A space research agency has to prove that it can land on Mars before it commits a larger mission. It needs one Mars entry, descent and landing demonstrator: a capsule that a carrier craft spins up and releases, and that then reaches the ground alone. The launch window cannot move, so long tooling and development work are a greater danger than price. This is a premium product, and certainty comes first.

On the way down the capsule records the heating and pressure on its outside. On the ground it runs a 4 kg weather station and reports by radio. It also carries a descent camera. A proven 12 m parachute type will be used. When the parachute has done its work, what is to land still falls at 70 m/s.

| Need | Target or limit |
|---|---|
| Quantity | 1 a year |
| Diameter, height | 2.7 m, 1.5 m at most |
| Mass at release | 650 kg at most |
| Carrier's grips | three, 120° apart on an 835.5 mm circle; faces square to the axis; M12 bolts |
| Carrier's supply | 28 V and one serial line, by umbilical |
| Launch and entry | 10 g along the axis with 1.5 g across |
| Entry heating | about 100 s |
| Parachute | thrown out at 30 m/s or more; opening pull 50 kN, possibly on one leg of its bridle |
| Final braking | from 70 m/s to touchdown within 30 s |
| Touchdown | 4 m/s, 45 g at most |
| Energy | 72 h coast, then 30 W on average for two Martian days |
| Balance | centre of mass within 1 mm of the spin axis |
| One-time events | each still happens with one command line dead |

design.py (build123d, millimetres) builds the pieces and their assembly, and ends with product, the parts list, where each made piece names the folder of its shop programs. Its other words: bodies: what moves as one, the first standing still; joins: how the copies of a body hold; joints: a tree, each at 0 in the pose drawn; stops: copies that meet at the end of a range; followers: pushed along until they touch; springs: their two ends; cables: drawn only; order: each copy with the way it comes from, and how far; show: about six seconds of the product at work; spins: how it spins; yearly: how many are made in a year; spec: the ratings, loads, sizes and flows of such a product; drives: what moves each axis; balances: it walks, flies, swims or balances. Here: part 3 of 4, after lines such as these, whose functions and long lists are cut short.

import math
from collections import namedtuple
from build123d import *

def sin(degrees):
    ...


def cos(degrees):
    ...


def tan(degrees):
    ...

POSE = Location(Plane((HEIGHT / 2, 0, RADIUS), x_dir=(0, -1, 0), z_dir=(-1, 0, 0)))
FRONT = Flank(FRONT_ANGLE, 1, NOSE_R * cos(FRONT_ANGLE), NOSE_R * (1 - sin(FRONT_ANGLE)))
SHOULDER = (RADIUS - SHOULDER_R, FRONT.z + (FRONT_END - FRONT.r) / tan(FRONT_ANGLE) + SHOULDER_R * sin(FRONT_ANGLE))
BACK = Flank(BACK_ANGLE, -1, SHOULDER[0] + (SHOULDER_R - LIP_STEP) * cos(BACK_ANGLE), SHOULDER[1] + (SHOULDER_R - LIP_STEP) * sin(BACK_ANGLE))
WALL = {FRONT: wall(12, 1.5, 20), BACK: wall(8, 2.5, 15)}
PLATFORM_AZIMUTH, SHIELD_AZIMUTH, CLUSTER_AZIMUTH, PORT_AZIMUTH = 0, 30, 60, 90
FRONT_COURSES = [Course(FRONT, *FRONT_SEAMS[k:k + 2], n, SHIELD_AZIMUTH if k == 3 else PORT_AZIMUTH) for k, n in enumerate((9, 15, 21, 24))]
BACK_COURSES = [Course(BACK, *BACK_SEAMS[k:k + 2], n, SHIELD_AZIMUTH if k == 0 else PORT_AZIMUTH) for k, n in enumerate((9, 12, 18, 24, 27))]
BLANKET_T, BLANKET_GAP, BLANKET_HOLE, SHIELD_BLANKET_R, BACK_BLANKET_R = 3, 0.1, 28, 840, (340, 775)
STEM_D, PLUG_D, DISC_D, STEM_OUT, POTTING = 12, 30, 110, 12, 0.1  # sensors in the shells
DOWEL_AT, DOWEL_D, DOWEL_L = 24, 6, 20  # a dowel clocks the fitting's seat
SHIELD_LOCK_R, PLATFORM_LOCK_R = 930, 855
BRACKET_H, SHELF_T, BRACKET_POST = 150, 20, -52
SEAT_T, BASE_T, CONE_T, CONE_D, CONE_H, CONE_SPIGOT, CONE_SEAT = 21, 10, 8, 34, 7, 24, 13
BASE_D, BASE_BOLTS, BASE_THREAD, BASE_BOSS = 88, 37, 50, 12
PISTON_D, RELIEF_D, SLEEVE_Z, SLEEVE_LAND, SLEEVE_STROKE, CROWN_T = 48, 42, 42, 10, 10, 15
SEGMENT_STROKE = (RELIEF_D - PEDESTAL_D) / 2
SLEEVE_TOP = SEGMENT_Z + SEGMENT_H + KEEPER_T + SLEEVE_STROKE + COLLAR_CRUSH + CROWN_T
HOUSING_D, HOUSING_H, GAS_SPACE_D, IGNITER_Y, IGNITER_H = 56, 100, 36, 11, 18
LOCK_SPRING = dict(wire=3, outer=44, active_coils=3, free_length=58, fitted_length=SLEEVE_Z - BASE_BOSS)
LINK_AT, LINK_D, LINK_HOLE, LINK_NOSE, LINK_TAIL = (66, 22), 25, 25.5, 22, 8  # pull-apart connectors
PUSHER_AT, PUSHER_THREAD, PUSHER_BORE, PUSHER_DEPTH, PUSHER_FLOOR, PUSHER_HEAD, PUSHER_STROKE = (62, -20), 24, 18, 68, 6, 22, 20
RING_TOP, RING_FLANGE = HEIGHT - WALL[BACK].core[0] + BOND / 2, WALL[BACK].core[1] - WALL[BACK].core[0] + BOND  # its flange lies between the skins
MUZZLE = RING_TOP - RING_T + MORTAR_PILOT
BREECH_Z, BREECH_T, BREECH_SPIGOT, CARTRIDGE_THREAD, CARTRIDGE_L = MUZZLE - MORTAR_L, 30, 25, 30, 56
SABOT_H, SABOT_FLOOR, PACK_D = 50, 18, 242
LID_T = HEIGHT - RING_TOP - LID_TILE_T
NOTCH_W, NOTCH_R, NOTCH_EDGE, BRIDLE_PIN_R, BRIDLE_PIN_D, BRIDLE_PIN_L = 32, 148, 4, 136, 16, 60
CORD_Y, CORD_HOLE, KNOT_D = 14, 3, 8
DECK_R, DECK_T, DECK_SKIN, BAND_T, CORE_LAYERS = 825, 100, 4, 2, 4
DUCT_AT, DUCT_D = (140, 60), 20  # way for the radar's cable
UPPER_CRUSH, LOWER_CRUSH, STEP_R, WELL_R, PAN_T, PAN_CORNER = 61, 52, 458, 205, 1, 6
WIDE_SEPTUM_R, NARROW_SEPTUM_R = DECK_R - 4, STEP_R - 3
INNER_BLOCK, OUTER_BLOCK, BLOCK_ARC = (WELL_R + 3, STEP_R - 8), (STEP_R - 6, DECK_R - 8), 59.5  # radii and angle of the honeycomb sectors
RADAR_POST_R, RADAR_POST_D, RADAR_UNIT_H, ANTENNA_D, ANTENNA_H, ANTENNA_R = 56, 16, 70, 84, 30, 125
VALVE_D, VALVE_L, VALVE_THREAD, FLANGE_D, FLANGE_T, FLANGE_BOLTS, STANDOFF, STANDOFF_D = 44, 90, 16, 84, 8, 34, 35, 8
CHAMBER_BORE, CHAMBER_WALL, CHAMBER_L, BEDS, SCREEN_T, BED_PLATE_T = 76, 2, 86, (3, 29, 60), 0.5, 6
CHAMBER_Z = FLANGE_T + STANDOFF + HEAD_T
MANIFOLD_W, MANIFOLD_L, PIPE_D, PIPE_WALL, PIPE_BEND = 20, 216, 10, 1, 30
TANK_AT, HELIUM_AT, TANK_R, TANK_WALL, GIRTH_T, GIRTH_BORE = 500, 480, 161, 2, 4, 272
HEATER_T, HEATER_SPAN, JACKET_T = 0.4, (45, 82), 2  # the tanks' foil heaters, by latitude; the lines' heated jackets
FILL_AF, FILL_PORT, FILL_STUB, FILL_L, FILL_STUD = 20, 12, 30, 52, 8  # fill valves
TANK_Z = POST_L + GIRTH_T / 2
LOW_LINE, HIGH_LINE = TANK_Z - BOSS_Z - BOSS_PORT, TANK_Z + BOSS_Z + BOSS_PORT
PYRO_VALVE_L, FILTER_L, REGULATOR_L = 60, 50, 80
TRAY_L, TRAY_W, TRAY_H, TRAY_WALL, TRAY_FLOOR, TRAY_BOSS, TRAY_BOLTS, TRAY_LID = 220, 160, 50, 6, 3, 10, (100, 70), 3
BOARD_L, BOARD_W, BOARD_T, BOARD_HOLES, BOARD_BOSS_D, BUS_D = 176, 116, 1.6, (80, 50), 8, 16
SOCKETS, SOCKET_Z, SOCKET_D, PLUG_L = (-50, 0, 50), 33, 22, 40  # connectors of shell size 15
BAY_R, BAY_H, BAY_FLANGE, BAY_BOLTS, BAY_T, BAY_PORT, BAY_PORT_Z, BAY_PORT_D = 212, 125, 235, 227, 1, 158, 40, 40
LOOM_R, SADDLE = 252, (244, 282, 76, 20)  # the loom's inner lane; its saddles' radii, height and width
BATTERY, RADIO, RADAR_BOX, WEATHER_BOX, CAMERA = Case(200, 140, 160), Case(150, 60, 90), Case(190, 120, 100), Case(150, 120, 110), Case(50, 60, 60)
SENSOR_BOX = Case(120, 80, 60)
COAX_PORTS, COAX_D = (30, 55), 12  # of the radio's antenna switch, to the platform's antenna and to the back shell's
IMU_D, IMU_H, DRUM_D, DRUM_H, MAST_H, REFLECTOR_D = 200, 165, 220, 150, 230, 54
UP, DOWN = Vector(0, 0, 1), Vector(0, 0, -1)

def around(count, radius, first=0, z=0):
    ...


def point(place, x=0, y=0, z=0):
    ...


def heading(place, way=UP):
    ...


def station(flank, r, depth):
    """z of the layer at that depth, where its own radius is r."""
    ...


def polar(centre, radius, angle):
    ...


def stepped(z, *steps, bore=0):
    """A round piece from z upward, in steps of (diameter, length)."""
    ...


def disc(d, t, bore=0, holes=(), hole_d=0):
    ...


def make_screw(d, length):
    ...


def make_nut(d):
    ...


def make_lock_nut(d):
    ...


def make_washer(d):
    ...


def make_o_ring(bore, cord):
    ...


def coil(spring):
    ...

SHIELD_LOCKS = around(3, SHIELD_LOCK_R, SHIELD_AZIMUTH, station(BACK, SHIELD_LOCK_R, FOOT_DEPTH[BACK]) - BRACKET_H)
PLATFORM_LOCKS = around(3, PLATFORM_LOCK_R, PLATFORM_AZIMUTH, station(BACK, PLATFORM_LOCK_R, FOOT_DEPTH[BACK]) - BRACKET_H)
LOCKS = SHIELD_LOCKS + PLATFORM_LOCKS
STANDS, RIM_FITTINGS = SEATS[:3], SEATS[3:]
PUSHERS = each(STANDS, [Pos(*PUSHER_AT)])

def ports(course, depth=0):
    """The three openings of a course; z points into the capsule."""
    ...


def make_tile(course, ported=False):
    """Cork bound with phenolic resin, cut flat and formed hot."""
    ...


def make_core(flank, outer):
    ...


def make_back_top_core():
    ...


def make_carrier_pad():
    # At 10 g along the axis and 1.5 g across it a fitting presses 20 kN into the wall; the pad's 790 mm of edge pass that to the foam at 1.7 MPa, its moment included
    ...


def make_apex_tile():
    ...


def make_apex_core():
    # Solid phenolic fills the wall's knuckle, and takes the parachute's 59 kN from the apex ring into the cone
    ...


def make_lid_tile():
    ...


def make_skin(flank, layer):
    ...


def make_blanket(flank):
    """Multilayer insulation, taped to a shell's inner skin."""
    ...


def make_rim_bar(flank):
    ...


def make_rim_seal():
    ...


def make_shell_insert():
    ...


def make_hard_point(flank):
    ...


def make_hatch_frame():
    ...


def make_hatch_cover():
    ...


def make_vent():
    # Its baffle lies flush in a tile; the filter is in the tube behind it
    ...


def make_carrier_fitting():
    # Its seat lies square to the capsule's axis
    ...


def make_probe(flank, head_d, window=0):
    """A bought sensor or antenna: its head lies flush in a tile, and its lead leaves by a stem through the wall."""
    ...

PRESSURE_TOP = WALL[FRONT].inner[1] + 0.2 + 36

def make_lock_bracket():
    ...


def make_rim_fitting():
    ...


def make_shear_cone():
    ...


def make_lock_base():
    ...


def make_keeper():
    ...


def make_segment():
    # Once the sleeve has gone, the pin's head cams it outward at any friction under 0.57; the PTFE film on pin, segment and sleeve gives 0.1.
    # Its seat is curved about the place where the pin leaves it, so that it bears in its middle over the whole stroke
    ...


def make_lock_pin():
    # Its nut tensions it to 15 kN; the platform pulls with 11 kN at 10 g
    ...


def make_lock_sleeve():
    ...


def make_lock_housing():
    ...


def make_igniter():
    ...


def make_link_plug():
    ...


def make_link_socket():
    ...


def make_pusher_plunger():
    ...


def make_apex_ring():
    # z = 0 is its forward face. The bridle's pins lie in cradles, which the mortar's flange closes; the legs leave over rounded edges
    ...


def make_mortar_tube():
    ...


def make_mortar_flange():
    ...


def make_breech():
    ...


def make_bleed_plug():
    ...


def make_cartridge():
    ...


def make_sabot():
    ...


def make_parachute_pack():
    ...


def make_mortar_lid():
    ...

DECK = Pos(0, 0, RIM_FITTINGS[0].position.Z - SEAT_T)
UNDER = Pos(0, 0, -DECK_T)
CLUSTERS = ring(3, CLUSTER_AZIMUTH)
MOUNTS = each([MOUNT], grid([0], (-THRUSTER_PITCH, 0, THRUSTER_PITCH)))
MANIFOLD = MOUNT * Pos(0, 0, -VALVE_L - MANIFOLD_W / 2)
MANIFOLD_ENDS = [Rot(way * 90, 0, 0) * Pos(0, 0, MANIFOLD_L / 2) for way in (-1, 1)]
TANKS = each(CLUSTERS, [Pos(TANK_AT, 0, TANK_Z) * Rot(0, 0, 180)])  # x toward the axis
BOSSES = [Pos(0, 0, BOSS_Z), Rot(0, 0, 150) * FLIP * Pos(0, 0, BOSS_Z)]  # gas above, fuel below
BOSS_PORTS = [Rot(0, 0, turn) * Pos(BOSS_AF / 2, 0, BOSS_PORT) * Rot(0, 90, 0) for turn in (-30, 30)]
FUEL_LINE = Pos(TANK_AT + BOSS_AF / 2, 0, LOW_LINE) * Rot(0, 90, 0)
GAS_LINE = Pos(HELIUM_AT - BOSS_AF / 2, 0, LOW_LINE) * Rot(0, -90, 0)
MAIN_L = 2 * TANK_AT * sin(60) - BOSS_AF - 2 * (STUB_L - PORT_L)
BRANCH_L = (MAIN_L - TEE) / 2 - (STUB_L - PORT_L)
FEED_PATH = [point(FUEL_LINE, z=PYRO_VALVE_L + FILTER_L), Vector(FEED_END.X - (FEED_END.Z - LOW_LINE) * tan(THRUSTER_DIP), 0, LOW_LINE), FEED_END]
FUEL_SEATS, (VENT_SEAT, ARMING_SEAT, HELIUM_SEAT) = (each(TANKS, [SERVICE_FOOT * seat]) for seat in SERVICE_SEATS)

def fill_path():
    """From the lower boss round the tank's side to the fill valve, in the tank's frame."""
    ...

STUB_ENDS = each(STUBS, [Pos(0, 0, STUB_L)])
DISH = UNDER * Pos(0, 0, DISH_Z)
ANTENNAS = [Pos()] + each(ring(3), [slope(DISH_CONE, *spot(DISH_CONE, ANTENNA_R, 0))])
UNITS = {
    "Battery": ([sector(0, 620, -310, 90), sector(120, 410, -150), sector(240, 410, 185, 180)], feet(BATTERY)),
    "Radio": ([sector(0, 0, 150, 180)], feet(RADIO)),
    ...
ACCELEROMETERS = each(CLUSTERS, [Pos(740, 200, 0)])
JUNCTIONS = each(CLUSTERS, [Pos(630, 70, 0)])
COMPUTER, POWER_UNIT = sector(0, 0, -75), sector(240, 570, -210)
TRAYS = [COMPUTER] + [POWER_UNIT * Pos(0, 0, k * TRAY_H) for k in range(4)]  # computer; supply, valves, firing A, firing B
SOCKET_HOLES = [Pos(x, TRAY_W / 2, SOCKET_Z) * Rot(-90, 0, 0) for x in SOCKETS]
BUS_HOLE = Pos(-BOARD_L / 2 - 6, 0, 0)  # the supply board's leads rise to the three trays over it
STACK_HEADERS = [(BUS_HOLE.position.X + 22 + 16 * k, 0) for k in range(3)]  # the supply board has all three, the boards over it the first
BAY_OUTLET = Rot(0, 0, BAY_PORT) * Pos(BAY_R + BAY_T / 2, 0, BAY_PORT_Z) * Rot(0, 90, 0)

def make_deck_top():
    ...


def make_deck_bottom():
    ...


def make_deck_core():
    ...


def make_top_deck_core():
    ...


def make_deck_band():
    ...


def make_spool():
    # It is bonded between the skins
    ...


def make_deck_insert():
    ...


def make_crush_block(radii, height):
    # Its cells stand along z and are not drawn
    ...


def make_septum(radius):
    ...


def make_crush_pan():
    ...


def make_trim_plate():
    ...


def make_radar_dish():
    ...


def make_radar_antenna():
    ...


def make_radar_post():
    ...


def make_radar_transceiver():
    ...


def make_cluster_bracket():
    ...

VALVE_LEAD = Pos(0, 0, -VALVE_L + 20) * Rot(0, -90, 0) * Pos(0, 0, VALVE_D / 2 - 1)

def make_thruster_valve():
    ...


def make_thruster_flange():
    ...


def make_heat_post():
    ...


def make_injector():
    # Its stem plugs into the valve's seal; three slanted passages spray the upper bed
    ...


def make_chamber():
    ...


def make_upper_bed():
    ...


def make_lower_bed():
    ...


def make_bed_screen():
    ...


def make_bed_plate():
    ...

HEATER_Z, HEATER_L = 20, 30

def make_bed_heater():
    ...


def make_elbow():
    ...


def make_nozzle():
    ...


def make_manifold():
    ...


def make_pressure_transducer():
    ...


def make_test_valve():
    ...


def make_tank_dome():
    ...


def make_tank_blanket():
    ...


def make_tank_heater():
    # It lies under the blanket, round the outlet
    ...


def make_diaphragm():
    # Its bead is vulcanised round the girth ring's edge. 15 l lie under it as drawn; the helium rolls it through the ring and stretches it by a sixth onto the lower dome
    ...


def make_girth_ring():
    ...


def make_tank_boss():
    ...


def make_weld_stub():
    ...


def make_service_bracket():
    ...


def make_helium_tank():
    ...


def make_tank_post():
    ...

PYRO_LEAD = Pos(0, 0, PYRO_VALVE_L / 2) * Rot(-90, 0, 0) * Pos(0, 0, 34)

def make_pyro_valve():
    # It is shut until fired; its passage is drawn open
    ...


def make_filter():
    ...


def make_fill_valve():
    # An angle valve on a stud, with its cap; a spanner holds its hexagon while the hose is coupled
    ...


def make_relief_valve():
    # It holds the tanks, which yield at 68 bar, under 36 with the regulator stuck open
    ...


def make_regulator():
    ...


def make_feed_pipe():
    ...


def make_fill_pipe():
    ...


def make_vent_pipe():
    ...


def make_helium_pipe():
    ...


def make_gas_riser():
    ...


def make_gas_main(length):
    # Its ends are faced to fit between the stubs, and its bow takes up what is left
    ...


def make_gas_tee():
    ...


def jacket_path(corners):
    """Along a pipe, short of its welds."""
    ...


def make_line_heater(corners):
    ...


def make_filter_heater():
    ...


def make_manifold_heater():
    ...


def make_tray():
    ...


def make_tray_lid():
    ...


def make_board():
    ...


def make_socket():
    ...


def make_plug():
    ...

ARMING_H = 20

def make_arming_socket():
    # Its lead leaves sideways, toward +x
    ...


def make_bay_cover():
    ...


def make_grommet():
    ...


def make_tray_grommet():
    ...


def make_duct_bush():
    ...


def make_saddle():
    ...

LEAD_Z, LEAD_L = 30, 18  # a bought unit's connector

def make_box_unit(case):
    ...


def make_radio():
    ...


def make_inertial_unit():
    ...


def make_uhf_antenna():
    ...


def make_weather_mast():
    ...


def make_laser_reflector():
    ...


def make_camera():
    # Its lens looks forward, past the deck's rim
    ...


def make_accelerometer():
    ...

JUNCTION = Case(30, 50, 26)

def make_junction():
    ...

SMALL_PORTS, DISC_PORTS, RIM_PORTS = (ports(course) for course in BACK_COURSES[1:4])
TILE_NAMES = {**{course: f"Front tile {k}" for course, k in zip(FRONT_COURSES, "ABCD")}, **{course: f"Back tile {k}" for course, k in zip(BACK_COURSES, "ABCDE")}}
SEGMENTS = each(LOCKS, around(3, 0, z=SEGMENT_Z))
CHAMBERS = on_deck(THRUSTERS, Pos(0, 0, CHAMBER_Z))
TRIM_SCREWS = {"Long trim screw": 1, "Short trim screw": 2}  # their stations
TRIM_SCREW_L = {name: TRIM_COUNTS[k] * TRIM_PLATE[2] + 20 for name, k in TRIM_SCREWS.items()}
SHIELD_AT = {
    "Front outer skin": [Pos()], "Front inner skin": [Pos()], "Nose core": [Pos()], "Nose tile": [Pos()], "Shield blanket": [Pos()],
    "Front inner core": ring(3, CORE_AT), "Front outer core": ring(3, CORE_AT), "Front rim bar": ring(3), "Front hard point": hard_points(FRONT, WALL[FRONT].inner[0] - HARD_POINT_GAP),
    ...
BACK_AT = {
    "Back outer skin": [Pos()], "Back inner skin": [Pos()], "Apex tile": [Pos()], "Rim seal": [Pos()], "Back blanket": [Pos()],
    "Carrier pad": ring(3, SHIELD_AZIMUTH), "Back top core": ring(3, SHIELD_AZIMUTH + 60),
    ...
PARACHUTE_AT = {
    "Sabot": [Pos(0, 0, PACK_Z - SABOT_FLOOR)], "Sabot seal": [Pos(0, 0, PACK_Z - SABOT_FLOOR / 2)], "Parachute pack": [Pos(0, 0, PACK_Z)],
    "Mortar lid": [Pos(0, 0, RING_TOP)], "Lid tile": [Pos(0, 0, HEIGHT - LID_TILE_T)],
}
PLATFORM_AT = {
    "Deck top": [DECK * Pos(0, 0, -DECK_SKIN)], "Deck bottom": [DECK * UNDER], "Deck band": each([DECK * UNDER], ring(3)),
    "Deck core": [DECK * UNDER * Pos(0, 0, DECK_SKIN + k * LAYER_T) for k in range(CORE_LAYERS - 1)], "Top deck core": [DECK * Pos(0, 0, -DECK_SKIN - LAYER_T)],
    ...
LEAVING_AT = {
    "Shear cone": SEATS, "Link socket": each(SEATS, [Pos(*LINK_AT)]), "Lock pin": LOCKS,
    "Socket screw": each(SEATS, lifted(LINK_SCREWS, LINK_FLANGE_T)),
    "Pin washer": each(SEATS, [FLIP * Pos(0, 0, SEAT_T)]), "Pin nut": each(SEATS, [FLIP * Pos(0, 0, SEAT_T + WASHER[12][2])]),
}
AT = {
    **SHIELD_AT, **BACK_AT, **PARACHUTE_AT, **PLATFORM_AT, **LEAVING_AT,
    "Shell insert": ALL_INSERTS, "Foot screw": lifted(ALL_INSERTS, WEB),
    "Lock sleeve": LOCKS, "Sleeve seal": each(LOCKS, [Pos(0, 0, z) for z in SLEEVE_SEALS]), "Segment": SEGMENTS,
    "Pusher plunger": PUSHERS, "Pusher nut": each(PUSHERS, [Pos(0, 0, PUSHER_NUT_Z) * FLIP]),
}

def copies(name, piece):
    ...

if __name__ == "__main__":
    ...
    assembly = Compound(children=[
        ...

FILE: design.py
        *copies("Back inner skin", make_skin(BACK, "inner")),  # Back inner skin
        *copies("Apex tile", make_apex_tile()),  # Apex tile
        *copies("Rim seal", make_rim_seal()),  # Rim seal
        *copies("Back blanket", make_blanket(BACK)),  # Back blanket
        *copies("Apex core", make_apex_core()),  # Apex core
        *copies("Carrier pad", make_carrier_pad()),  # Carrier pad
        *copies("Back top core", make_back_top_core()),  # Back top core
        *copies("Back inner core", make_core(BACK, False)),  # Back inner core
        *copies("Back outer core", make_core(BACK, True)),  # Back outer core
        *copies("Back rim bar", make_rim_bar(BACK)),  # Back rim bar
        *copies("Back hard point", make_hard_point(BACK)),  # Back hard point
        *copies("Hatch frame", make_hatch_frame()),  # Hatch frame
        *copies("Hatch cover", make_hatch_cover()),  # Hatch cover
        *copies("Vent", make_vent()),  # Vent
        *copies("Back tile A", make_tile(BACK_COURSES[0])),  # Back tile A
        *copies("Back tile A ported", make_tile(BACK_COURSES[0], True)),  # Back tile A ported
        *copies("Back tile B", make_tile(BACK_COURSES[1])),  # Back tile B
        *copies("Back tile B ported", make_tile(BACK_COURSES[1], True)),  # Back tile B ported
        *copies("Back tile C", make_tile(BACK_COURSES[2])),  # Back tile C
        *copies("Back tile C ported", make_tile(BACK_COURSES[2], True)),  # Back tile C ported
        *copies("Back tile D", make_tile(BACK_COURSES[3])),  # Back tile D
        *copies("Back tile D ported", make_tile(BACK_COURSES[3], True)),  # Back tile D ported
        *copies("Back tile E", make_tile(BACK_COURSES[4])),  # Back tile E
        *copies("Back tile E ported", make_tile(BACK_COURSES[4], True)),  # Back tile E ported
        *copies("Back thermal plug", make_probe(BACK, PLUG_D)),  # Back thermal plug
        *copies("Sun sensor", make_probe(BACK, PLUG_D, 14)),  # Sun sensor
        *copies("Calorimeter", make_probe(BACK, PLUG_D)),  # Calorimeter
        *copies("Shell antenna", make_probe(BACK, DISC_D)),  # Shell antenna
        *copies("Umbilical socket", make_probe(BACK, DISC_D, 50)),  # Umbilical socket
        *copies("Radiometer", make_probe(BACK, DISC_D, 20)),  # Radiometer
        *copies("Carrier fitting", make_carrier_fitting()),  # Carrier fitting
        *copies("Carrier dowel", disc(DOWEL_D, DOWEL_L)),  # Carrier dowel
        *copies("Carrier washer", make_washer(20)),  # Carrier washer
        *copies("Carrier nut", make_nut(20)),  # Carrier nut
        *copies("Lock bracket", make_lock_bracket()),  # Lock bracket
        *copies("Link plug", make_link_plug()),  # Link plug
        *copies("Plug screw", make_screw(3, 8)),  # Plug screw
        *copies("Lock base", make_lock_base()),  # Lock base
        *copies("Lock housing", make_lock_housing()),  # Lock housing
        *copies("Keeper", make_keeper()),  # Keeper
        *copies("Lock spring", coil(LOCK_SPRING)),  # Lock spring
        *copies("Igniter", make_igniter()),  # Igniter
        *copies("Lock screw", make_screw(6, 25)),  # Lock screw
        *copies("Apex ring", make_apex_ring()),  # Apex ring
        *copies("Mortar tube", make_mortar_tube()),  # Mortar tube
        *copies("Mortar flange", make_mortar_flange()),  # Mortar flange
        *copies("Breech", make_breech()),  # Breech
        *copies("Cartridge", make_cartridge()),  # Cartridge
        *copies("Bleed plug", make_bleed_plug()),  # Bleed plug
        *copies("Mortar screw", make_screw(6, 25)),  # Mortar screw
        *copies("Bridle pin", disc(BRIDLE_PIN_D, BRIDLE_PIN_L)),  # Bridle pin
        *copies("Sabot", make_sabot()),  # Sabot
        *copies("Sabot seal", make_o_ring(242, 5)),  # Sabot seal
        *copies("Parachute pack", make_parachute_pack()),  # Parachute pack
        *copies("Mortar lid", make_mortar_lid()),  # Mortar lid
        *copies("Lid tile", make_lid_tile()),  # Lid tile
        *copies("Deck top", make_deck_top()),  # Deck top
        *copies("Deck bottom", make_deck_bottom()),  # Deck bottom
        *copies("Deck band", make_deck_band()),  # Deck band
        *copies("Deck core", make_deck_core()),  # Deck core
        *copies("Top deck core", make_top_deck_core()),  # Top deck core
        *copies("Spool", make_spool()),  # Spool
        *copies("Deck insert", make_deck_insert()),  # Deck insert
        *copies("Outer crush block", make_crush_block(OUTER_BLOCK, UPPER_CRUSH)),  # Outer crush block
        *copies("Inner crush block", make_crush_block(INNER_BLOCK, UPPER_CRUSH)),  # Inner crush block
        *copies("Lower crush block", make_crush_block(INNER_BLOCK, LOWER_CRUSH)),  # Lower crush block
        *copies("Wide septum", make_septum(WIDE_SEPTUM_R)),  # Wide septum
        *copies("Narrow septum", make_septum(NARROW_SEPTUM_R)),  # Narrow septum
        *copies("Crush pan", make_crush_pan()),  # Crush pan
        *copies("Radar transceiver", make_radar_transceiver()),  # Radar transceiver
        *copies("Radar post", make_radar_post()),  # Radar post
        *copies("Radar dish", make_radar_dish()),  # Radar dish
        *copies("Dish screw", make_screw(8, 16)),  # Dish screw
        *copies("Radar antenna", make_radar_antenna()),  # Radar antenna
        *copies("Antenna nut", make_nut(12)),  # Antenna nut
        *copies("Rim fitting", make_rim_fitting()),  # Rim fitting
        *copies("Rim screw", make_screw(8, 40)),  # Rim screw
        *copies("Cluster bracket", make_cluster_bracket()),  # Cluster bracket
        *copies("Cluster screw", make_screw(8, 25)),  # Cluster screw
        *copies("Thruster valve", make_thruster_valve()),  # Thruster valve
        *copies("Stem seal", make_o_ring(8, 1.5)),  # Stem seal
        *copies("Thruster flange", make_thruster_flange()),  # Thruster flange
        *copies("Heat post", make_heat_post()),  # Heat post
        *copies("Thruster screw", make_screw(5, 16)),  # Thruster screw
        *copies("Injector", make_injector()),  # Injector
        *copies("Chamber", make_chamber()),  # Chamber
        *copies("Upper bed", make_upper_bed()),  # Upper bed
        *copies("Bed screen", make_bed_screen()),  # Bed screen
        *copies("Lower bed", make_lower_bed()),  # Lower bed
        *copies("Bed plate", make_bed_plate()),  # Bed plate
        *copies("Bed heater", make_bed_heater()),  # Bed heater
        *copies("Elbow", make_elbow()),  # Elbow
        *copies("Nozzle", make_nozzle()),  # Nozzle
        *copies("Manifold", make_manifold()),  # Manifold
        *copies("Pressure transducer", make_pressure_transducer()),  # Pressure transducer
        *copies("Test valve", make_test_valve()),  # Test valve
        *copies("Girth ring", make_girth_ring()),  # Girth ring
        *copies("Diaphragm", make_diaphragm()),  # Diaphragm
        *copies("Tank dome", make_tank_dome()),  # Tank dome
        *copies("Tank blanket", make_tank_blanket()),  # Tank blanket
        *copies("Tank heater", make_tank_heater()),  # Tank heater
        *copies("Tank boss", make_tank_boss()),  # Tank boss
        *copies("Weld stub", make_weld_stub()),  # Weld stub
        *copies("Service bracket", make_service_bracket()),  # Service bracket
        *copies("Service nut", make_nut(FILL_STUD)),  # Service nut
        *copies("Fill valve", make_fill_valve()),  # Fill valve
        *copies("Helium valve", make_fill_valve()),  # Helium valve
        *copies("Relief valve", make_relief_valve()),  # Relief valve
        *copies("Fill pipe", make_fill_pipe()),  # Fill pipe
        *copies("Vent pipe", make_vent_pipe()),  # Vent pipe
        *copies("Helium pipe", make_helium_pipe()),  # Helium pipe

        *copies("Pyro valve", make_pyro_valve()),  # Pyro valve
        *copies("Filter", make_filter()),  # Filter
        *copies("Feed pipe", make_feed_pipe()),  # Feed pipe
        *copies("Fill heater", make_line_heater(fill_path())),  # Fill heater
        *copies("Feed heater", make_line_heater(FEED_PATH)),  # Feed heater
        *copies("Filter heater", make_filter_heater()),  # Filter heater
        *copies("Manifold heater", make_manifold_heater()),  # Manifold heater
        *copies("Helium tank", make_helium_tank()),  # Helium tank
        *copies("Tank post", make_tank_post()),  # Tank post
        *copies("Tank screw", make_screw(8, 16)),  # Tank screw
        *copies("Gas riser", make_gas_riser()),  # Gas riser
        *copies("Gas tee", make_gas_tee()),  # Gas tee
        *copies("Gas main", make_gas_main(MAIN_L)),  # Gas main
        *copies("Gas branch", make_gas_main(BRANCH_L)),  # Gas branch
        *copies("Battery", make_box_unit(BATTERY)),  # Battery
        *copies("Radio", make_radio()),  # Radio
        *copies("Radar processor", make_box_unit(RADAR_BOX)),  # Radar processor
        *copies("Weather unit", make_box_unit(WEATHER_BOX)),  # Weather unit
        *copies("Sensor unit", make_box_unit(SENSOR_BOX)),  # Sensor unit
        *copies("Inertial unit", make_inertial_unit()),  # Inertial unit
        *copies("UHF antenna", make_uhf_antenna()),  # UHF antenna
        *copies("Weather mast", make_weather_mast()),  # Weather mast
        *copies("Camera", make_camera()),  # Camera
        *copies("Laser reflector", make_laser_reflector()),  # Laser reflector
        *copies("Regulator", make_regulator()),  # Regulator
        *copies("Unit screw", make_screw(5, 20)),  # Unit screw
        *copies("Accelerometer", make_accelerometer()),  # Accelerometer
        *copies("Junction", make_junction()),  # Junction
        *copies("Trim plate", make_trim_plate()),  # Trim plate
        *copies("Long trim screw", make_screw(8, TRIM_SCREW_L["Long trim screw"])),  # Long trim screw
        *copies("Short trim screw", make_screw(8, TRIM_SCREW_L["Short trim screw"])),  # Short trim screw
        *copies("Tray", make_tray()),  # Tray
        *copies("Tray lid", make_tray_lid()),  # Tray lid
        *copies("Computer board", make_board()),  # Computer board
        *copies("Supply board", make_board()),  # Supply board
        *copies("Valve board", make_board()),  # Valve board
        *copies("Firing board", make_board()),  # Firing board
        *copies("Board screw", make_screw(3, 8)),  # Board screw
        *copies("Socket", make_socket()),  # Socket
        *copies("Plug", make_plug()),  # Plug
        *copies("Computer screw", make_screw(5, 65)),  # Computer screw
        *copies("Stack rod", stepped(-225, (5, 225))),  # Stack rod
        *copies("Stack nut", make_nut(5)),  # Stack nut
        *copies("Bay cover", make_bay_cover()),  # Bay cover
        *copies("Bay screw", make_screw(5, 12)),  # Bay screw
        *copies("Grommet", make_grommet()),  # Grommet
        *copies("Loom saddle", make_saddle()),  # Loom saddle
        *copies("Tray grommet", make_tray_grommet()),  # Tray grommet
        *copies("Duct bush", make_duct_bush()),  # Duct bush
        *copies("Arming socket", make_arming_socket()),  # Arming socket
        *copies("Arming plug", make_plug()),  # Arming plug
        *copies("Shear cone", make_shear_cone()),  # Shear cone
        *copies("Link socket", make_link_socket()),  # Link socket
        *copies("Socket screw", make_screw(3, 8)),  # Socket screw
        *copies("Lock pin", make_lock_pin()),  # Lock pin
        *copies("Pin washer", make_washer(12)),  # Pin washer
        *copies("Pin nut", make_lock_nut(12)),  # Pin nut
        *copies("Shell insert", make_shell_insert()),  # Shell insert
        *copies("Foot screw", make_screw(8, 25)),  # Foot screw
        *copies("Lock sleeve", make_lock_sleeve()),  # Lock sleeve
        *copies("Sleeve seal", make_o_ring(44, 2.5)),  # Sleeve seal
        *copies("Segment", make_segment()),  # Segment
        *copies("Pusher plunger", make_pusher_plunger()),  # Pusher plunger
        *copies("Pusher nut", make_lock_nut(8)),  # Pusher nut
    ])


def every(*names):
    return [f"{name}-{k + 1}" for name in names for k in range(len(AT[name]))]


def some(name, k, count=1):
    """The k-th run of count copies."""
    return every(name)[k * count:(k + 1) * count]


def one(name, k=0):
    return every(name)[k]


def leaving(name, k):
    """Of a piece at the locks, the copies that leave with the shield (0) or with the platform (1)."""
    return some(name, k, len(AT[name]) // 2)


def place_of(copy):
    name, number = copy.rsplit("-", 1)
    return AT[name][int(number) - 1]


def flown(p):
    return [round(v, 3) for v in point(POSE, *p)]


def aimed(way):
    return [round(v, 6) for v in heading(POSE, way).normalized()]


# ---- Joins
def joined(how, first, second):
    """Copies of two lists in step; each of the shorter list takes an equal share of the longer."""
    first, second = (every(names) if isinstance(names, str) else names for names in (first, second))
    count = max(len(first), len(second))
    return [[first[k * len(first) // count], second[k * len(second) // count], how] for k in range(count)]


def shell_joins(flank, side, cores):
    skins, course_tiles = [f"{side} outer skin", f"{side} inner skin"], [name for name in AT if name.startswith(f"{side} tile")]
    inserts = every("Shell insert")[:12] if flank == FRONT else every("Shell insert")[12:]
    panels = every(f"{side} outer core") * (1 if flank == FRONT else 2)
    pucks = every(f"{side} hard point")
    return [*joined("glue", every(*course_tiles), skins[0]), *[join for skin in skins for join in joined("glue", every(*cores, f"{side} inner core", f"{side} outer core"), skin)],
            *joined("glue", f"{side} rim bar", skins[1]), *joined("glue", pucks, panels), *joined("glue", inserts, pucks)]


DECK_LAYERS = every("Deck bottom", "Deck core", "Top deck core", "Deck top")
CRUSH_SHEETS = ["Deck bottom-1", "Wide septum-1", "Narrow septum-1", "Narrow septum-2", "Crush pan-1"]
CRUSH_LAYERS = [some("Inner crush block", 0, 6), some("Inner crush block", 1, 6), some("Lower crush block", 0, 6), some("Lower crush block", 1, 6)]
BACK_PROBES = every("Back thermal plug", "Sun sensor", "Calorimeter", "Shell antenna", "Umbilical socket", "Radiometer")
GAS_BOSSES, FUEL_BOSSES = every("Tank boss")[::2], every("Tank boss")[1::2]
STUB_LINES = {"Vent pipe-1": [0], "Gas branch-2": [1, 7], "Gas branch-1": [4, 6], "Gas main-1": [2, 5], "Relief valve-1": [3]}
# Structure is bonded with epoxy; tiles, plugs and the rim seal with silicone
JOINS = [
    *shell_joins(FRONT, "Front", ["Nose core"]), *shell_joins(BACK, "Back", ["Apex ring", "Apex core", "Carrier pad", "Back top core"]),
    *joined("glue", "Carrier fitting", "Carrier pad"), *joined("glue", "Carrier dowel", "Carrier fitting"), *joined("glue", "Carrier dowel", "Carrier pad"),
    *joined("glue", "Hatch frame", "Back inner core"), *joined("glue", "Vent", "Back tile E ported"),
    *joined("glue", every("Nose tile", "Shoulder tile"), "Front outer skin"), *joined("glue", every("Apex tile", "Rim seal", "Carrier fitting"), "Back outer skin"),
    *joined("glue", every("Front thermal plug", "Pressure sensor", "Cork plug"), every("Front tile A ported", "Front tile C ported", "Front tile B ported", "Nose tile", "Front tile D ported")),
    *joined("glue", BACK_PROBES, every("Back tile D ported", "Back tile B ported", "Back tile C ported")),
    *joined("glue", every("Shield blanket", "Back blanket", "Tank blanket"), every("Front inner skin", "Back inner skin", "Tank dome")),
    *joined("weld", "Keeper", "Lock base"), *joined("weld", every("Breech", "Mortar flange"), "Mortar tube"),  # from outside only; the breech's spigot backs its seam
    *joined("glue", "Lid tile", "Mortar lid"),
    *joined("glue", "Parachute pack", every("Mortar lid", "Sabot")),  # the bag is laced to the lid, and a net on it keeps the piston
    *joined("glue", "Shear cone", every("Shield stand", "Rim fitting")),
    *joined("glue", DECK_LAYERS[:-1], DECK_LAYERS[1:]), *joined("glue", "Spool", ["Deck core-1"]),
    *joined("glue", every("Deck band", "Junction", "Loom saddle"), "Deck top"), *joined("glue", "Deck band", "Deck bottom"), *joined("glue", "Deck band", "Crush pan"),
    *joined("glue", every("Spool", "Deck insert"), "Top deck core"), *joined("glue", "Duct bush", ["Top deck core-1", "Deck core-1"]),
    *[[block, sheet, "glue"] for k, layer in enumerate(CRUSH_LAYERS) for block in layer for sheet in CRUSH_SHEETS[k:k + 2]],
    *[[block, sheet, "glue"] for k, sheets in enumerate((CRUSH_SHEETS[:2], CRUSH_SHEETS[1::3])) for block in some("Outer crush block", k, 6) for sheet in sheets],
    # Thrusters, tanks (between chill rings) and every tube in a socket are welded right through by laser, on the bench.
    # On the deck only tube is butted to tube, by orbital TIG, with 22 mm or more round the seam for the head
    *joined("weld", "Heat post", "Thruster flange"), *joined("weld", "Heat post", "Injector"), *joined("weld", "Injector", "Chamber"),
    *joined("weld", "Chamber", "Elbow"), *joined("weld", "Elbow", "Nozzle"), *joined("weld", "Bed heater", "Chamber"), *joined("braze", "Bed plate", "Chamber"), *joined("weld", "Thruster valve", "Manifold"),
    *joined("overmould", "Diaphragm", "Girth ring"), *joined("weld", "Tank dome", "Girth ring"), *joined("weld", "Tank boss", "Tank dome"),
    *joined("weld", "Fill pipe", FUEL_BOSSES), *joined("weld", "Fill pipe", every("Fill valve")[:3]), *joined("weld", "Service bracket", GAS_BOSSES),
    *joined("weld", every("Pyro valve")[:3], FUEL_BOSSES), *joined("weld", every("Pyro valve")[:3], "Filter"), *joined("weld", "Filter", "Feed pipe"), *joined("weld", "Feed pipe", "Manifold"),
    *joined("weld", ["Pyro valve-4"], every("Helium tank", "Regulator")), *joined("weld", "Gas riser", every("Regulator", "Gas tee")), *joined("weld", "Weld stub", GAS_BOSSES + every("Gas tee")),
    *[[line, one("Weld stub", k), "weld"] for line, stubs in STUB_LINES.items() for k in stubs],
    *joined("weld", "Vent pipe", ["Fill valve-4"]), *joined("weld", "Helium pipe", every("Helium tank", "Helium valve")),
    *joined("glue", every("Tank heater", "Fill heater", "Feed heater", "Filter heater", "Manifold heater"), every("Tank dome")[1::2] + every("Fill pipe", "Feed pipe", "Filter", "Manifold")),
]

# ---- Bodies and their motions
LOCK_NAMES = [f"{side} lock {k}" for side in ("shield", "platform") for k in (1, 2, 3)]
SEGMENT_NAMES = [f"{lock} segment {k}" for lock in LOCK_NAMES for k in "abc"]
PUSHER_NAMES = [f"pusher {k}" for k in (1, 2, 3)]
BODIES = {
    "back shell": every(*BACK_AT),
    "shield": every(*SHIELD_AT) + [c for name in LEAVING_AT for c in leaving(name, 0)] + some("Shell insert", 0, 12) + some("Foot screw", 0, 12),
    "platform": every(*PLATFORM_AT) + [c for name in LEAVING_AT for c in leaving(name, 1)],
    "parachute": every(*PARACHUTE_AT),
    **{name: some("Lock sleeve", k) + some("Sleeve seal", k, 2) for k, name in enumerate(LOCK_NAMES)},
    **{name: some("Segment", k) for k, name in enumerate(SEGMENT_NAMES)},
    **{name: some("Pusher plunger", k) + some("Pusher nut", k) for k, name in enumerate(PUSHER_NAMES)},
}
SHIELD_AWAY, PLATFORM_AWAY, PARACHUTE_AWAY = 2400, 1300, 1200  # all three fly free


def slide(name, on, place, way, stroke, **more):
    return {"name": name, "type": "slide", "on": on, "moves": name, "at": flown(place.position), "axis": aimed(way), "range": [0, stroke], **more}


def fired(side):
    return {name: SLEEVE_STROKE for name in LOCK_NAMES if name.startswith(side)}


def opened(side):
    return {name: SEGMENT_STROKE for name in SEGMENT_NAMES if name.startswith(side)}


JOINTS = [
    slide("parachute", "back shell", Pos(0, 0, MUZZLE), UP, PARACHUTE_AWAY, comes_out=True),
    *[slide(name, "back shell", place * Pos(0, 0, SLEEVE_TOP), DOWN, SLEEVE_STROKE) for name, place in zip(LOCK_NAMES, LOCKS)],
    *[slide(name, "back shell", place, heading(place, (1, 0, 0)), SEGMENT_STROKE, after={LOCK_NAMES[k // 3]: SLEEVE_STROKE}, holds_by=[one("Segment", k), one("Lock sleeve", k // 3)]) for k, (name, place) in enumerate(zip(SEGMENT_NAMES, SEGMENTS))],
    slide("shield", "back shell", Pos(0, 0, SHOULDER[1]), DOWN, SHIELD_AWAY, comes_out=True, after={**fired("shield"), **opened("shield")}, holds_by=["Lock pin-1", "Segment-1"]),
    slide("platform", "back shell", DECK, DOWN, PLATFORM_AWAY, comes_out=True, holds_by=["Lock pin-4", "Segment-10"],
          after={**fired("shield"), **opened("shield"), "shield": SHIELD_AWAY, **fired("platform"), **opened("platform")}),
    *[slide(name, "shield", place, UP, PUSHER_STROKE) for name, place in zip(PUSHER_NAMES, PUSHERS)],
]
STOPS = [
    {"joint": "parachute", "at": 0, "between": ["Sabot-1", "Breech-1"]},
    {"joint": "shield", "at": 0, "between": ["Shear cone-1", "Lock base-1"]}, {"joint": "platform", "at": 0, "between": ["Shear cone-4", "Lock base-4"]},
    *[{"joint": name, "at": at, "between": [one("Lock sleeve", k), one(stop, k)]} for k, name in enumerate(LOCK_NAMES) for at, stop in ((0, "Lock housing"), (SLEEVE_STROKE, "Lock base"))],
    *[{"joint": name, "at": PUSHER_STROKE, "between": [one("Pusher nut", k), one("Pusher barrel", k)]} for k, name in enumerate(PUSHER_NAMES)],
]
SPRINGS = [
    *[{"copy": one("Lock spring", k), "from": ["back shell", flown(point(LOCKS[k], z=BASE_BOSS))], "to": [name, flown(point(LOCKS[k], z=SLEEVE_Z))]} for k, name in enumerate(LOCK_NAMES)],
    *[{"copy": one("Pusher spring", k), "from": ["shield", flown(point(PUSHERS[k], z=-PUSHER_DEPTH))], "to": [name, flown(point(PUSHERS[k], z=-PUSHER_HEAD))]} for k, name in enumerate(PUSHER_NAMES)],
]
# Gas drives both kinds of piston, once: 8 bar on average and 12 at the peak on the mortar's; 70 and 200 on a lock's, which needs 3 kN
DRIVES = [
    {"joint": "parachute", "by": ["Mortar tube-1", "Sabot-1"], "rated": 40000, "peak": 59000, "speed": 35000},
    *[{"joint": name, "by": [one("Lock housing", k), one("Lock sleeve", k)], "rated": 12000, "peak": 36000, "speed": 5000} for k, name in enumerate(LOCK_NAMES)],
]


# ---- Harness
def cable(body, d, corners, finish="white plastic", last=None):
    """A cable along straight runs, with a bend of over three diameters at each corner."""
    corners = [Vector(*c) for c in corners]
    runs = [b - a for a, b in zip(corners, corners[1:])]
    needs = [0, *(3.4 * d * tan(min(a.get_angle(b), 150) / 2) + 0.5 for a, b in zip(runs, runs[1:])), 0]
    shares = [min(1, 0.98 * run.length / (a + b or 1)) for run, a, b in zip(runs, needs, needs[1:])]
    through = [(corners[0], runs[0])]
    for k in range(1, len(runs)):
        reach = needs[k] * min(shares[k - 1], shares[k])
        through += [(corners[k] - runs[k - 1].normalized() * reach, runs[k - 1]), (corners[k] + runs[k].normalized() * reach, runs[k])]
    through.append((corners[-1], runs[-1]))
    return {"d": d, "finish": finish, "through": [[last if last and k == len(through) - 1 else body, flown(p), aimed(way)] for k, (p, way) in enumerate(through)]}


def via(place, *corners):
    return [point(place, *corner) for corner in corners]


def hug(flank, start, end, count):
    """Points along a shell's inner skin, from one (radius, azimuth) to another."""
    depth = WALL[flank].inner[1] + BLANKET_T + 5
    spots = [[a + (b - a) * k / count for a, b in zip(start, end)] for k in range(count + 1)]
    return [point(Rot(0, 0, azimuth), r, 0, station(flank, r, depth)) for r, azimuth in spots]


def from_plug(lock, side):
    return via(lock, (*LINK_AT, SHELF_T + LINK_TAIL), (*LINK_AT, 48), (LINK_AT[0], side * 72, 48))


def to_igniter(lock, side):
    top = HOUSING_H + IGNITER_H
    return via(lock, (0, side * 66, top + 10.5), (0, side * IGNITER_Y, top + 10.5), (0, side * IGNITER_Y, top))


def shell_sensor(port, top, flank, end, tail):
    """From a sensor's stem down to the skin, along it to end, and on to a connector."""
    p = port.position
    start = (math.hypot(p.X, p.Y) + 60, end[1] + (math.degrees(math.atan2(p.Y, p.X)) - end[1] + 180) % 360 - 180)
    side = 1 if end[1] > start[1] else -1
    start = (start[0], start[1] + side * math.degrees(60 / start[0]))
    return via(port, (0, 0, top), (0, 0, top + 16)) + hug(flank, start, end, 8) + tail


def round_pin(y):
    """An eye round a bridle pin: down its inner side, under it, and up its outer side."""
    r, z = BRIDLE_PIN_D / 2 + 1.1, MUZZLE + BRIDLE_PIN_D / 2
    return [(BRIDLE_PIN_R + x * r, y, at) for x, at in ((-1, z + r), (-1, z - r), (1, z - r), (1, z + r), (1, RING_TOP - 4))]


def shell_cables():
    cables = []
    for k, (near, far) in enumerate(zip(PLATFORM_LOCKS, SHIELD_LOCKS)):
        across = via(far, (45, -72, 60), (45, 72, 60))
        firing = [from_plug(near, 1) + to_igniter(near, 1), from_plug(near, -1) + to_igniter(near, -1), from_plug(near, 1) + to_igniter(far, -1), from_plug(near, 1) + across + to_igniter(far, 1)]
        cables += [cable("back shell", 3, corners, "red plastic") for corners in firing]
        cables.append(cable("back shell", 4, from_plug(near, 1) + from_plug(far, -1)[::-1]))
        azimuth, lock = PLATFORM_AZIMUTH + 120 * (k + 1), PLATFORM_LOCKS[(k + 1) % 3]
        for group in (SMALL_PORTS, DISC_PORTS, RIM_PORTS):
            cables.append(cable("back shell", 3, shell_sensor(group[k], WALL[BACK].inner[1] + STEM_OUT, BACK, (930, azimuth - 10), from_plug(lock, -1)[::-1])))
        if k != 1:
            foot, azimuth = BREECH_Z - BREECH_T - CARTRIDGE_L, azimuth - 128
            climb = via(Rot(0, 0, azimuth), (12, 0, foot), (12, 0, foot - 14), (140, 0, foot - 14), (140, 0, MUZZLE - 80))
            cables.append(cable("back shell", 3, climb + hug(BACK, (300, azimuth), (860, azimuth), 1) + from_plug(near, -1)[::-1], "red plastic"))
        tail = via(STANDS[k], (LINK_AT[0], 72, -50), (*LINK_AT, -50), (*LINK_AT, -SEAT_T - LINK_TAIL))
        sensors = [(ports(course)[k], top) for course, top in zip(FRONT_COURSES, (WALL[FRONT].inner[1] + STEM_OUT, PRESSURE_TOP, WALL[FRONT].inner[1] + STEM_OUT))]
        for port, top in sensors + [(AT["Pressure sensor"][3], PRESSURE_TOP)] * (k == 0):
            end = (960, SHIELD_AZIMUTH + 120 * k + 9)
            corners = shell_sensor(port, top, FRONT, end, tail) if port.position.Z > 1 else via(port, (0, 0, top), (0, 0, top + 16)) + hug(FRONT, (220, end[1]), end, 1) + tail
            cables.append(cable("shield", 3, corners))
        cables.append(cable("back shell", 2, via(Rot(0, 0, 120 * k), *round_pin(0), (PACK_D / 2, 0, RING_TOP - 4)), "yellow plastic", last="parachute"))
        # A break cord of 1.5 kN, knotted over the lid, ties it to each pin until the piston parts it; at 6 g the pack pulls 0.4 kN on each
        knot = [(BRIDLE_PIN_R, CORD_Y, z) for z in (RING_TOP, RING_TOP + LID_T)]
        cables.append(cable("back shell", 2, via(Rot(0, 0, 120 * k), *round_pin(CORD_Y)[:-1], *knot), last="parachute"))
    return cables


def inward(azimuth, corners, x, y):
    """A loom's tail: from a connector to (x, y) in a sector, and along that y in to the lane round the bay."""
    return lambda r, z: corners + via(Rot(0, 0, azimuth), (x, y, z), (math.sqrt(r * r - y * y), y, z))


def unit_tail(name, k, reach, azimuth, lane):
    place = UNITS[name][0][k]
    tip = point(Rot(0, 0, -azimuth) * place, 0, reach + LEAD_L, LEAD_Z)
    if lane is None:  # it faces the axis
        return lambda r, z: via(place, (0, reach + LEAD_L, LEAD_Z), (0, reach + 60, LEAD_Z)) + [Vector(tip.X, tip.Y, 0).rotate(Axis.Z, azimuth).normalized() * k + Vector(0, 0, z) for k in (r + 90, r)]
    return inward(azimuth, via(Rot(0, 0, azimuth), tip, (tip.X, lane, LEAD_Z)), tip.X - 70, lane)


def power_tail(tray, socket, lane):
    tip = point(Rot(0, 0, -240) * TRAYS[tray] * SOCKET_HOLES[socket], z=PLUG_L)
    return inward(240, via(Rot(0, 0, 240), tip, (tip.X, lane, tip.Z)), 420, lane)


def bay_tail(corners, k):
    x, y = polar((0, 0), 10 * (k < 8) - 5.4 * (k > 8), 45 * k)  # eight round the grommet, one in its middle, and 8.5 between them
    return lambda r, z: corners + via(BAY_OUTLET, (x, y, -45), (x, y, r - BAY_R))


def computer_plug(socket):
    return via(COMPUTER * SOCKET_HOLES[socket], (0, 0, PLUG_L), (0, 0, PLUG_L + 26))


def radio_plug(x=0):
    return via(UNITS["Radio"][0][0], (x, RADIO.width / 2 + LEAD_L, LEAD_Z), (x, RADIO.width / 2 + LEAD_L + 24, LEAD_Z))


def rim_tail(k, lane):
    x, low = PLATFORM_LOCK_R + LINK_AT[0], -LINK_TAIL - 22
    return inward(120 * k, via(Rot(0, 0, 120 * k), (x, LINK_AT[1], -LINK_TAIL), (x, LINK_AT[1], low), (x, lane, low), (x - 30, lane, 14)), DECK_R - 40, lane)


def loom(lane, first, second, finish):
    r, z = LOOM_R + 8 * (lane % 4), 8 + 7 * (lane // 4)
    a, b = first(r, z), second(r, z)
    start, end = (math.degrees(math.atan2(p.Y, p.X)) % 360 for p in (a[-1], b[-1]))
    count = max(round(abs(end - start) / 14), 1)
    between = [Vector(*polar((0, 0), r, start + (end - start) * k / count), z) for k in range(1, count)]
    return cable("platform", 5, via(DECK, *a, *between, *b[::-1]), finish)


def platform_cables():
    batteries = [unit_tail("Battery", k, BATTERY.width / 2, 120 * k, lane) for k, lane in enumerate((None, -36, 68))]
    junctions = [inward(CLUSTER_AZIMUTH + 120 * k, via(place, (-JUNCTION.length / 2, 0, 13), (-JUNCTION.length / 2 - 30, 0, 13)), 400, 70) for k, place in enumerate(JUNCTIONS)]
    helium = inward(0, via(GAS_LINE * PYRO_LEAD, (0, 0, 0), (0, 0, 22)), 350, 56)
    fuel = [inward(CLUSTER_AZIMUTH + 120 * k, via(turn * FUEL_LINE * PYRO_LEAD, (0, 0, 0), (0, 0, 24)), 400, 58) for k, turn in enumerate(CLUSTERS)]
    lead, side = via(ARMING_SEAT, (SOCKET_D / 2 + 3, 0, ARMING_H / 2), (60, 0, ARMING_H / 2)), TANK_R + 24
    arming = inward(CLUSTER_AZIMUTH + 120, lead + via(CLUSTERS[1], (TANK_AT - 30, side, TANK_Z + 110), (TANK_AT - 30, side, 110)), 400, side)
    radar = via(UNDER, (RADAR_POST_R, 0, -RADAR_UNIT_H / 2), (DUCT_AT[0], 0, -RADAR_UNIT_H / 2), (*DUCT_AT, -RADAR_UNIT_H / 2), (*DUCT_AT, DECK_T + 60), (-100, 75, DECK_T + 60))
    processor, weather = unit_tail("Radar processor", 0, RADAR_BOX.width / 2, 120, 60), unit_tail("Weather unit", 0, WEATHER_BOX.width / 2, 120, -20)
    sensors = unit_tail("Sensor unit", 0, SENSOR_BOX.width / 2, 0, None)
    looms = [
        *[(power_tail(1, 0, -62), tail, "black plastic") for tail in batteries],
        *[(power_tail(2, k, -54), tail, "white plastic") for k, tail in enumerate(junctions)],
        *[(power_tail(3 + b, k, -46 + 8 * b), rim_tail(k, 72 + 7 * b), "red plastic") for k in range(3) for b in range(2)],
        *[(power_tail(3 + b, k, -30 + 4 * b), tail, "red plastic") for k, tail in enumerate(fuel) for b in range(2)],
        *[(power_tail(3 + b, 1, -30 + 4 * b), helium, "red plastic") for b in range(2)],
        *[(sensors, tail, "white plastic") for tail in [weather, *junctions, *[rim_tail(k, 86) for k in range(3)]]],
        (power_tail(1, 2, -18), arming, "red plastic"),
        (power_tail(1, 1, -22), bay_tail(computer_plug(0), 0), "black plastic"),
        (bay_tail(computer_plug(1), 1), unit_tail("Inertial unit", 0, IMU_D / 2, 120, 44), "white plastic"),
        (bay_tail(computer_plug(1), 2), processor, "white plastic"),
        (bay_tail(computer_plug(1), 3), weather, "white plastic"),
        (bay_tail(computer_plug(1), 4), unit_tail("Camera", 0, CAMERA.width / 2, 14, None), "white plastic"),
        (bay_tail(radio_plug(COAX_PORTS[0]), 5), unit_tail("UHF antenna", 0, DRUM_D / 2, 240, 52), "blue plastic"),
        (bay_tail(radio_plug(COAX_PORTS[1]), 6), rim_tail(1, 64), "blue plastic"),
        (bay_tail(radar, 7), processor, "blue plastic"),
        (weather, unit_tail("Weather mast", 0, 22, 0, None), "white plastic"),
        (power_tail(1, 0, -14), rim_tail(2, 64), "black plastic"),
        (bay_tail(computer_plug(2), 8), rim_tail(2, 57), "white plastic"),
        (power_tail(1, 2, -8), bay_tail(computer_plug(2), 8.5), "black plastic"),  # firing board B's commands, and the computer's second feed
    ]
    cables = [loom(lane, *entry) for lane, entry in enumerate(looms)]
    leads = [computer_plug(2) + radio_plug()[::-1]]
    for cluster, junction, sensor in zip(CLUSTERS, JUNCTIONS, ACCELEROMETERS):
        top = lambda x, y: via(junction, (x, y, JUNCTION.height + 26), (x, y, JUNCTION.height))
        for k, mount in enumerate(MOUNTS):
            drop = via(cluster * mount * VALVE_LEAD, (0, 0, 0), (0, 0, 32))
            leads.append(drop + via(cluster, (710, 45, 52)) * (k > 0) + top(6, 10 - 10 * k))
            leads.append(via(cluster * mount, *[(x, 0, CHAMBER_Z + HEATER_Z + HEATER_L / 2) for x in (CHAMBER_BORE / 2 + CHAMBER_WALL + 4, 54)], (54, 0, -40), (VALVE_D / 2, 0, -40)))
        leads.append(via(cluster * MANIFOLD * MANIFOLD_ENDS[1], (0, 0, 42), (0, 0, 60)) + top(0, 20))
        leads.append(via(sensor, (0, 0, 28), (0, 0, 52)) + top(-6, 20))
        # Heaters: the tank's and its fill line's under the tank, then the filter's, the feed line's and the manifold's
        skin, jacket, spine = TANK_R + TANK_WALL + HEATER_T, PIPE_D / 2 + JACKET_T, jacket_path(fill_path())[0]
        foil = Vector(TANK_AT, skin * cos(79), TANK_Z - skin * sin(79))
        leads.append(via(cluster, foil, (TANK_AT, foil.Y + 4, 14), (TANK_AT + 85, 48, 14), (TANK_AT + 85, 48, 52)) + top(-6, -16))
        leads.append(via(cluster, (TANK_AT - spine.X, -spine.Y, LOW_LINE - jacket), (TANK_AT - spine.X, -spine.Y, 8), (TANK_AT, foil.Y + 4, 8), foil))
        leads.append(via(cluster * FUEL_LINE, *[(-x, 0, PYRO_VALVE_L + FILTER_L / 2) for x in (13 + JACKET_T, 36)]) + top(0, -20))
        leads.append(via(cluster, *[(FEED_PATH[0].X + 18, y, LOW_LINE) for y in (jacket, 22)], (FEED_PATH[0].X + 18, 28, 52)) + top(6, -20))
        leads.append(via(cluster * MANIFOLD, *[(0, 45, -MANIFOLD_W / 2 - z) for z in (JACKET_T, 30)]) + top(0, 0))
    for k, antenna in enumerate(ANTENNAS):
        stub = UNDER * (around(3, 30)[k - 1] if k else Pos())
        leads.append(via(stub, (0, 0, -RADAR_UNIT_H - 10), (0, 0, -RADAR_UNIT_H - 30)) + via(DISH * antenna, (0, 0, 45), (0, 0, 22)))
    for k, tray in enumerate(TRAYS):
        top = TRAY_BOSS + BOARD_T
        leads += [via(tray, (x, TRAY_W / 2 - 12, SOCKET_Z), (x, BOARD_HOLES[1], SOCKET_Z), (x, BOARD_HOLES[1], top)) for x in SOCKETS]
    for k, (x, y) in enumerate(STACK_HEADERS):
        way, rise = BUS_HOLE * Pos(polar((0, 0), 2, 120 * k)), (k + 1) * TRAY_H
        leads.append(via(TRAYS[1], (x, y, top), (x, y, 36 - 4 * k), point(way, z=36 - 4 * k), point(way, z=rise + 36), (*STACK_HEADERS[0], rise + 36), (*STACK_HEADERS[0], rise + top)))
    return cables + [cable("platform", 3, via(DECK, *corners)) for corners in leads]


# ---- Order of assembly
def put(names, way=UP, travel=150, **more):
    names = [copy for name in ([names] if isinstance(names, str) else names) for copy in (every(name) if name in AT else [name])]
    return {"put": names, "from": aimed(way), "travel": travel, **more}


def along(names, axis=(0, 0, 1), travel=80, count=1):
    """Copies that come in along their own axis, count of them at a time."""
    names = every(names) if isinstance(names, str) else names
    return [put(names[k:k + count], heading(place_of(names[k]), axis), travel) for k in range(0, len(names), count)]


def lowered(names, place):
    """A gas line comes down nearer the axis, clear of what overhangs its ends, and is pushed out into line."""
    return {"put": names, "path": [[20 * v for v in aimed(heading(place, (-1, 0, 0)))], [450 * v for v in aimed(UP)]]}


def group(name, first, *steps):
    return {"group": name, "steps": [{"put": [first]}, *steps]}


AHEAD = (0, 0, -1)
LAST_TILES = every("Back tile B")[2::3]  # they cover the hatches


def course_step(course, way):
    return put([copy for name in AT if name.removesuffix(" ported") == TILE_NAMES[course] for copy in every(name) if copy not in LAST_TILES], way, 700)


def shield_steps():
    steps = [put(name, UP, 600) for name in ("Nose core", "Front inner core", "Front outer core", "Front rim bar")]
    steps += along("Front hard point", count=4) + [put(name, UP, 600) for name in ("Front inner skin", "Shield blanket")]
    steps += along(some("Shell insert", 0, 12), count=4) + along("Shoulder tile", (1, 0, -0.2), 150)
    steps += [course_step(course, DOWN) for course in FRONT_COURSES[::-1]] + [put("Nose tile", DOWN)]
    steps += along("Front thermal plug", AHEAD) + along("Pressure sensor")
    for k in range(3):
        steps += [group(f"pusher {k + 1}", one("Pusher barrel", k), put(some("Pusher spring", k)), put(some("Pusher plunger", k)), put(some("Pusher nut", k), DOWN, 30)),
                  put(some("Shield stand", k), UP, 300), *along(some("Foot screw", k, 4), count=4), put(f"@pusher {k + 1}", UP, 200)]
    return steps + [put(leaving("Shear cone", 0) + leaving("Link socket", 0)), put(leaving("Socket screw", 0))]


def lock_group(k):
    return [group(f"sleeve {k + 1}", one("Lock sleeve", k), put(some("Sleeve seal", k, 2), UP, 30)),
            group(f"lock {k + 1}", one("Lock base", k), put(some("Keeper", k), UP, 20), put(some("Lock pin", k), DOWN, 90), *along(some("Segment", k, 3), (1, 0, 0), 60),
                  put(some("Lock spring", k), UP, 60), put(f"@sleeve {k + 1}", UP, 60), put(some("Lock housing", k), UP, 100), put(some("Igniter", k, 2), UP, 20))]


def back_shell_steps():
    steps = [put(name, DOWN, 1000) for name in ("Apex ring", "Apex core", "Carrier pad", "Back top core", "Back inner core", "Back outer core", "Back rim bar")]
    steps += along("Back hard point", count=4) + [put(name, DOWN, 1000) for name in ("Back inner skin", "Back blanket")]
    steps += along(every("Shell insert")[12:], count=4) + along("Hatch frame") + [course_step(course, UP) for course in BACK_COURSES[::-1]] + [put("Apex tile"), put("Rim seal", DOWN)]
    steps += along(BACK_PROBES + every("Vent"), AHEAD) + along("Carrier dowel") + along("Carrier fitting") + along("Carrier washer") + along("Carrier nut")
    steps += [put("Lock bracket", DOWN, 500), *along(every("Foot screw")[12:], count=4), put("Link plug", DOWN, 250), put("Plug screw", DOWN, 250)]
    steps += [put([f"@lock {k + 1}" for k in range(6)], DOWN, 350), put("Lock screw", DOWN, 200)]
    return steps + [put("Bridle pin", DOWN, 900), put("@mortar", DOWN, 900), put("Mortar screw", DOWN, 900), put("Mortar lid"), put("Lid tile")]


def thruster_group(k):
    axis = heading(CHAMBERS[k])
    return group(f"thruster {k + 1}", one("Chamber", k), put(some("Bed plate", k), -axis, 90), put(some("Elbow", k), axis, 30), *along(some("Nozzle", k), travel=30),
                 *[put([copy], -axis, 90) for copy in (one("Bed screen", 2 * k + 1), one("Lower bed", k), one("Bed screen", 2 * k), one("Upper bed", k), one("Bed heater", k), one("Injector", k))],
                 put(some("Heat post", k, 3), -axis, 70), put(some("Thruster flange", k), -axis, 30), put(f"@valve {k + 1}", -axis, 30))


def manifold_group(k):
    return group(f"manifold {k + 1}", one("Manifold", k), put(some("Feed pipe", k), heading(CLUSTERS[k] * MANIFOLD, (-1, 0, 0)), 30))


def cluster_group(k):
    axis = heading(CHAMBERS[3 * k])
    return group(f"cluster {k + 1}", one("Cluster bracket", k), put([f"@thruster {3 * k + j + 1}" for j in range(3)], axis, 130), put(some("Thruster screw", k, 9), -axis, 120),
                 put(f"@manifold {k + 1}", -axis, 60), put(some("Manifold heater", k), -axis, 30), put(some("Feed heater", k), in_place="wound"),
                 *along(some("Pressure transducer", k) + some("Test valve", k), travel=60))


def dome_group(k):
    return group(f"dome {k + 1}", one("Tank dome", k), *along(some("Tank boss", k), travel=40))

def tank_group(k):
    out, beside = heading(CLUSTERS[k], (1, 0, 0)), ["Fill valve-4", "Arming socket-1", "Helium valve-1"][k]
    stub_line = along(["Vent pipe-1"] * (k == 0), heading(STUB_ENDS[0])) + along(["Relief valve-1"] * (k == 1))
    return group(f"tank {k + 1}", one("Girth ring", k), put(some("Diaphragm", k), in_place="poured"), put(f"@dome {2 * k + 1}", UP, 200), put(f"@dome {2 * k + 2}", DOWN),
                 *along(some("Tank heater", k)), *along(some("Tank blanket", k, 2), travel=200),
                 *along(some("Weld stub", k, 2), travel=40), *stub_line, *[put(some(name, k), out, 250) for name in ("Pyro valve", "Filter")], put(some("Service bracket", k), UP, 60),
                 put(some("Fill pipe", k), heading(TANKS[k] * BOSSES[1] * BOSS_PORTS[1]), 250), *along([one("Fill valve", k), beside], travel=40), *along(some("Service nut", k, 2), travel=14),
                 *[put(some(name, k), in_place="wound") for name in ("Fill heater", "Filter heater")])


def tray_group(k):
    return group(f"tray {k + 1}", one("Tray", k), *along(some("Tray grommet", k - 2) if k > 1 else [], travel=60), put([every("Computer board", "Supply board", "Valve board", "Firing board")[k]], UP, 60), put(some("Board screw", k, 4), UP, 60),
                 *along(some("Socket", k, 3), travel=30, count=3), *along(some("Plug", k, 3), travel=30, count=3))


def platform_steps():
    steps = [*[put(layer) for layer in DECK_LAYERS[1:-1]], put(["Spool", "Deck insert"]), put("Deck top"), put("Deck band"), *along("Duct bush")]
    for k, layer in enumerate(CRUSH_LAYERS):
        steps += [put(layer + some("Outer crush block", k, 6), DOWN), put(CRUSH_SHEETS[k + 1], DOWN, 300)]
    steps += [put(name, DOWN, 350) for name in ("Radar transceiver", "Radar post", "@radar", "Dish screw")]
    steps += [put(["Rim fitting", "Tank post", "Regulator", "Junction", "Loom saddle", "Accelerometer"], UP, 250), put("Rim screw"), put(leaving("Shear cone", 1) + leaving("Link socket", 1)), put(leaving("Socket screw", 1))]
    steps += [put([name for name in UNITS if name != "Regulator"], UP, 300), put("Unit screw", UP, 300)]
    steps += [put([f"@tank {k + 1}" for k in range(3)] + ["@helium"], UP, 450), put("Tank screw", UP, 250)]
    steps += [put(f"@cluster {k + 1}", heading(turn, (1, 0, 0)), 300) for k, turn in enumerate(CLUSTERS)] + [put("Cluster screw", UP, 450)]
    steps += [put("@tray 1", UP, 450), *[put(f"@tray {k}", UP, 450) for k in range(2, 6)], put("Tray lid", UP, 450), put(["Computer screw", "Stack rod"], UP, 450), put("Stack nut", UP, 250)]
    steps += [put("@bay", UP, 450), put("Bay screw", UP, 450), lowered(["@riser"], Pos()), lowered(every("Gas branch"), Pos()), lowered(every("Gas main"), AT["Gas main"][0]), put("Helium pipe", UP, 450)]
    return steps + [put([plate], UP, 250) for plate in every("Trim plate")] + [put(list(TRIM_SCREWS), UP, 250)]


def closing(k):
    return [put(some(name, k, 3), DOWN, 450) for name in ("Pin washer", "Pin nut")]


def arming():
    """Fuel and helium are loaded through the hatches. Then the arming plug goes in, with the batteries switched off, and the hatches are shut and tiled."""
    return [*along("Arming plug", travel=130), *along("Hatch cover", AHEAD), put(LAST_TILES, UP, 700)]
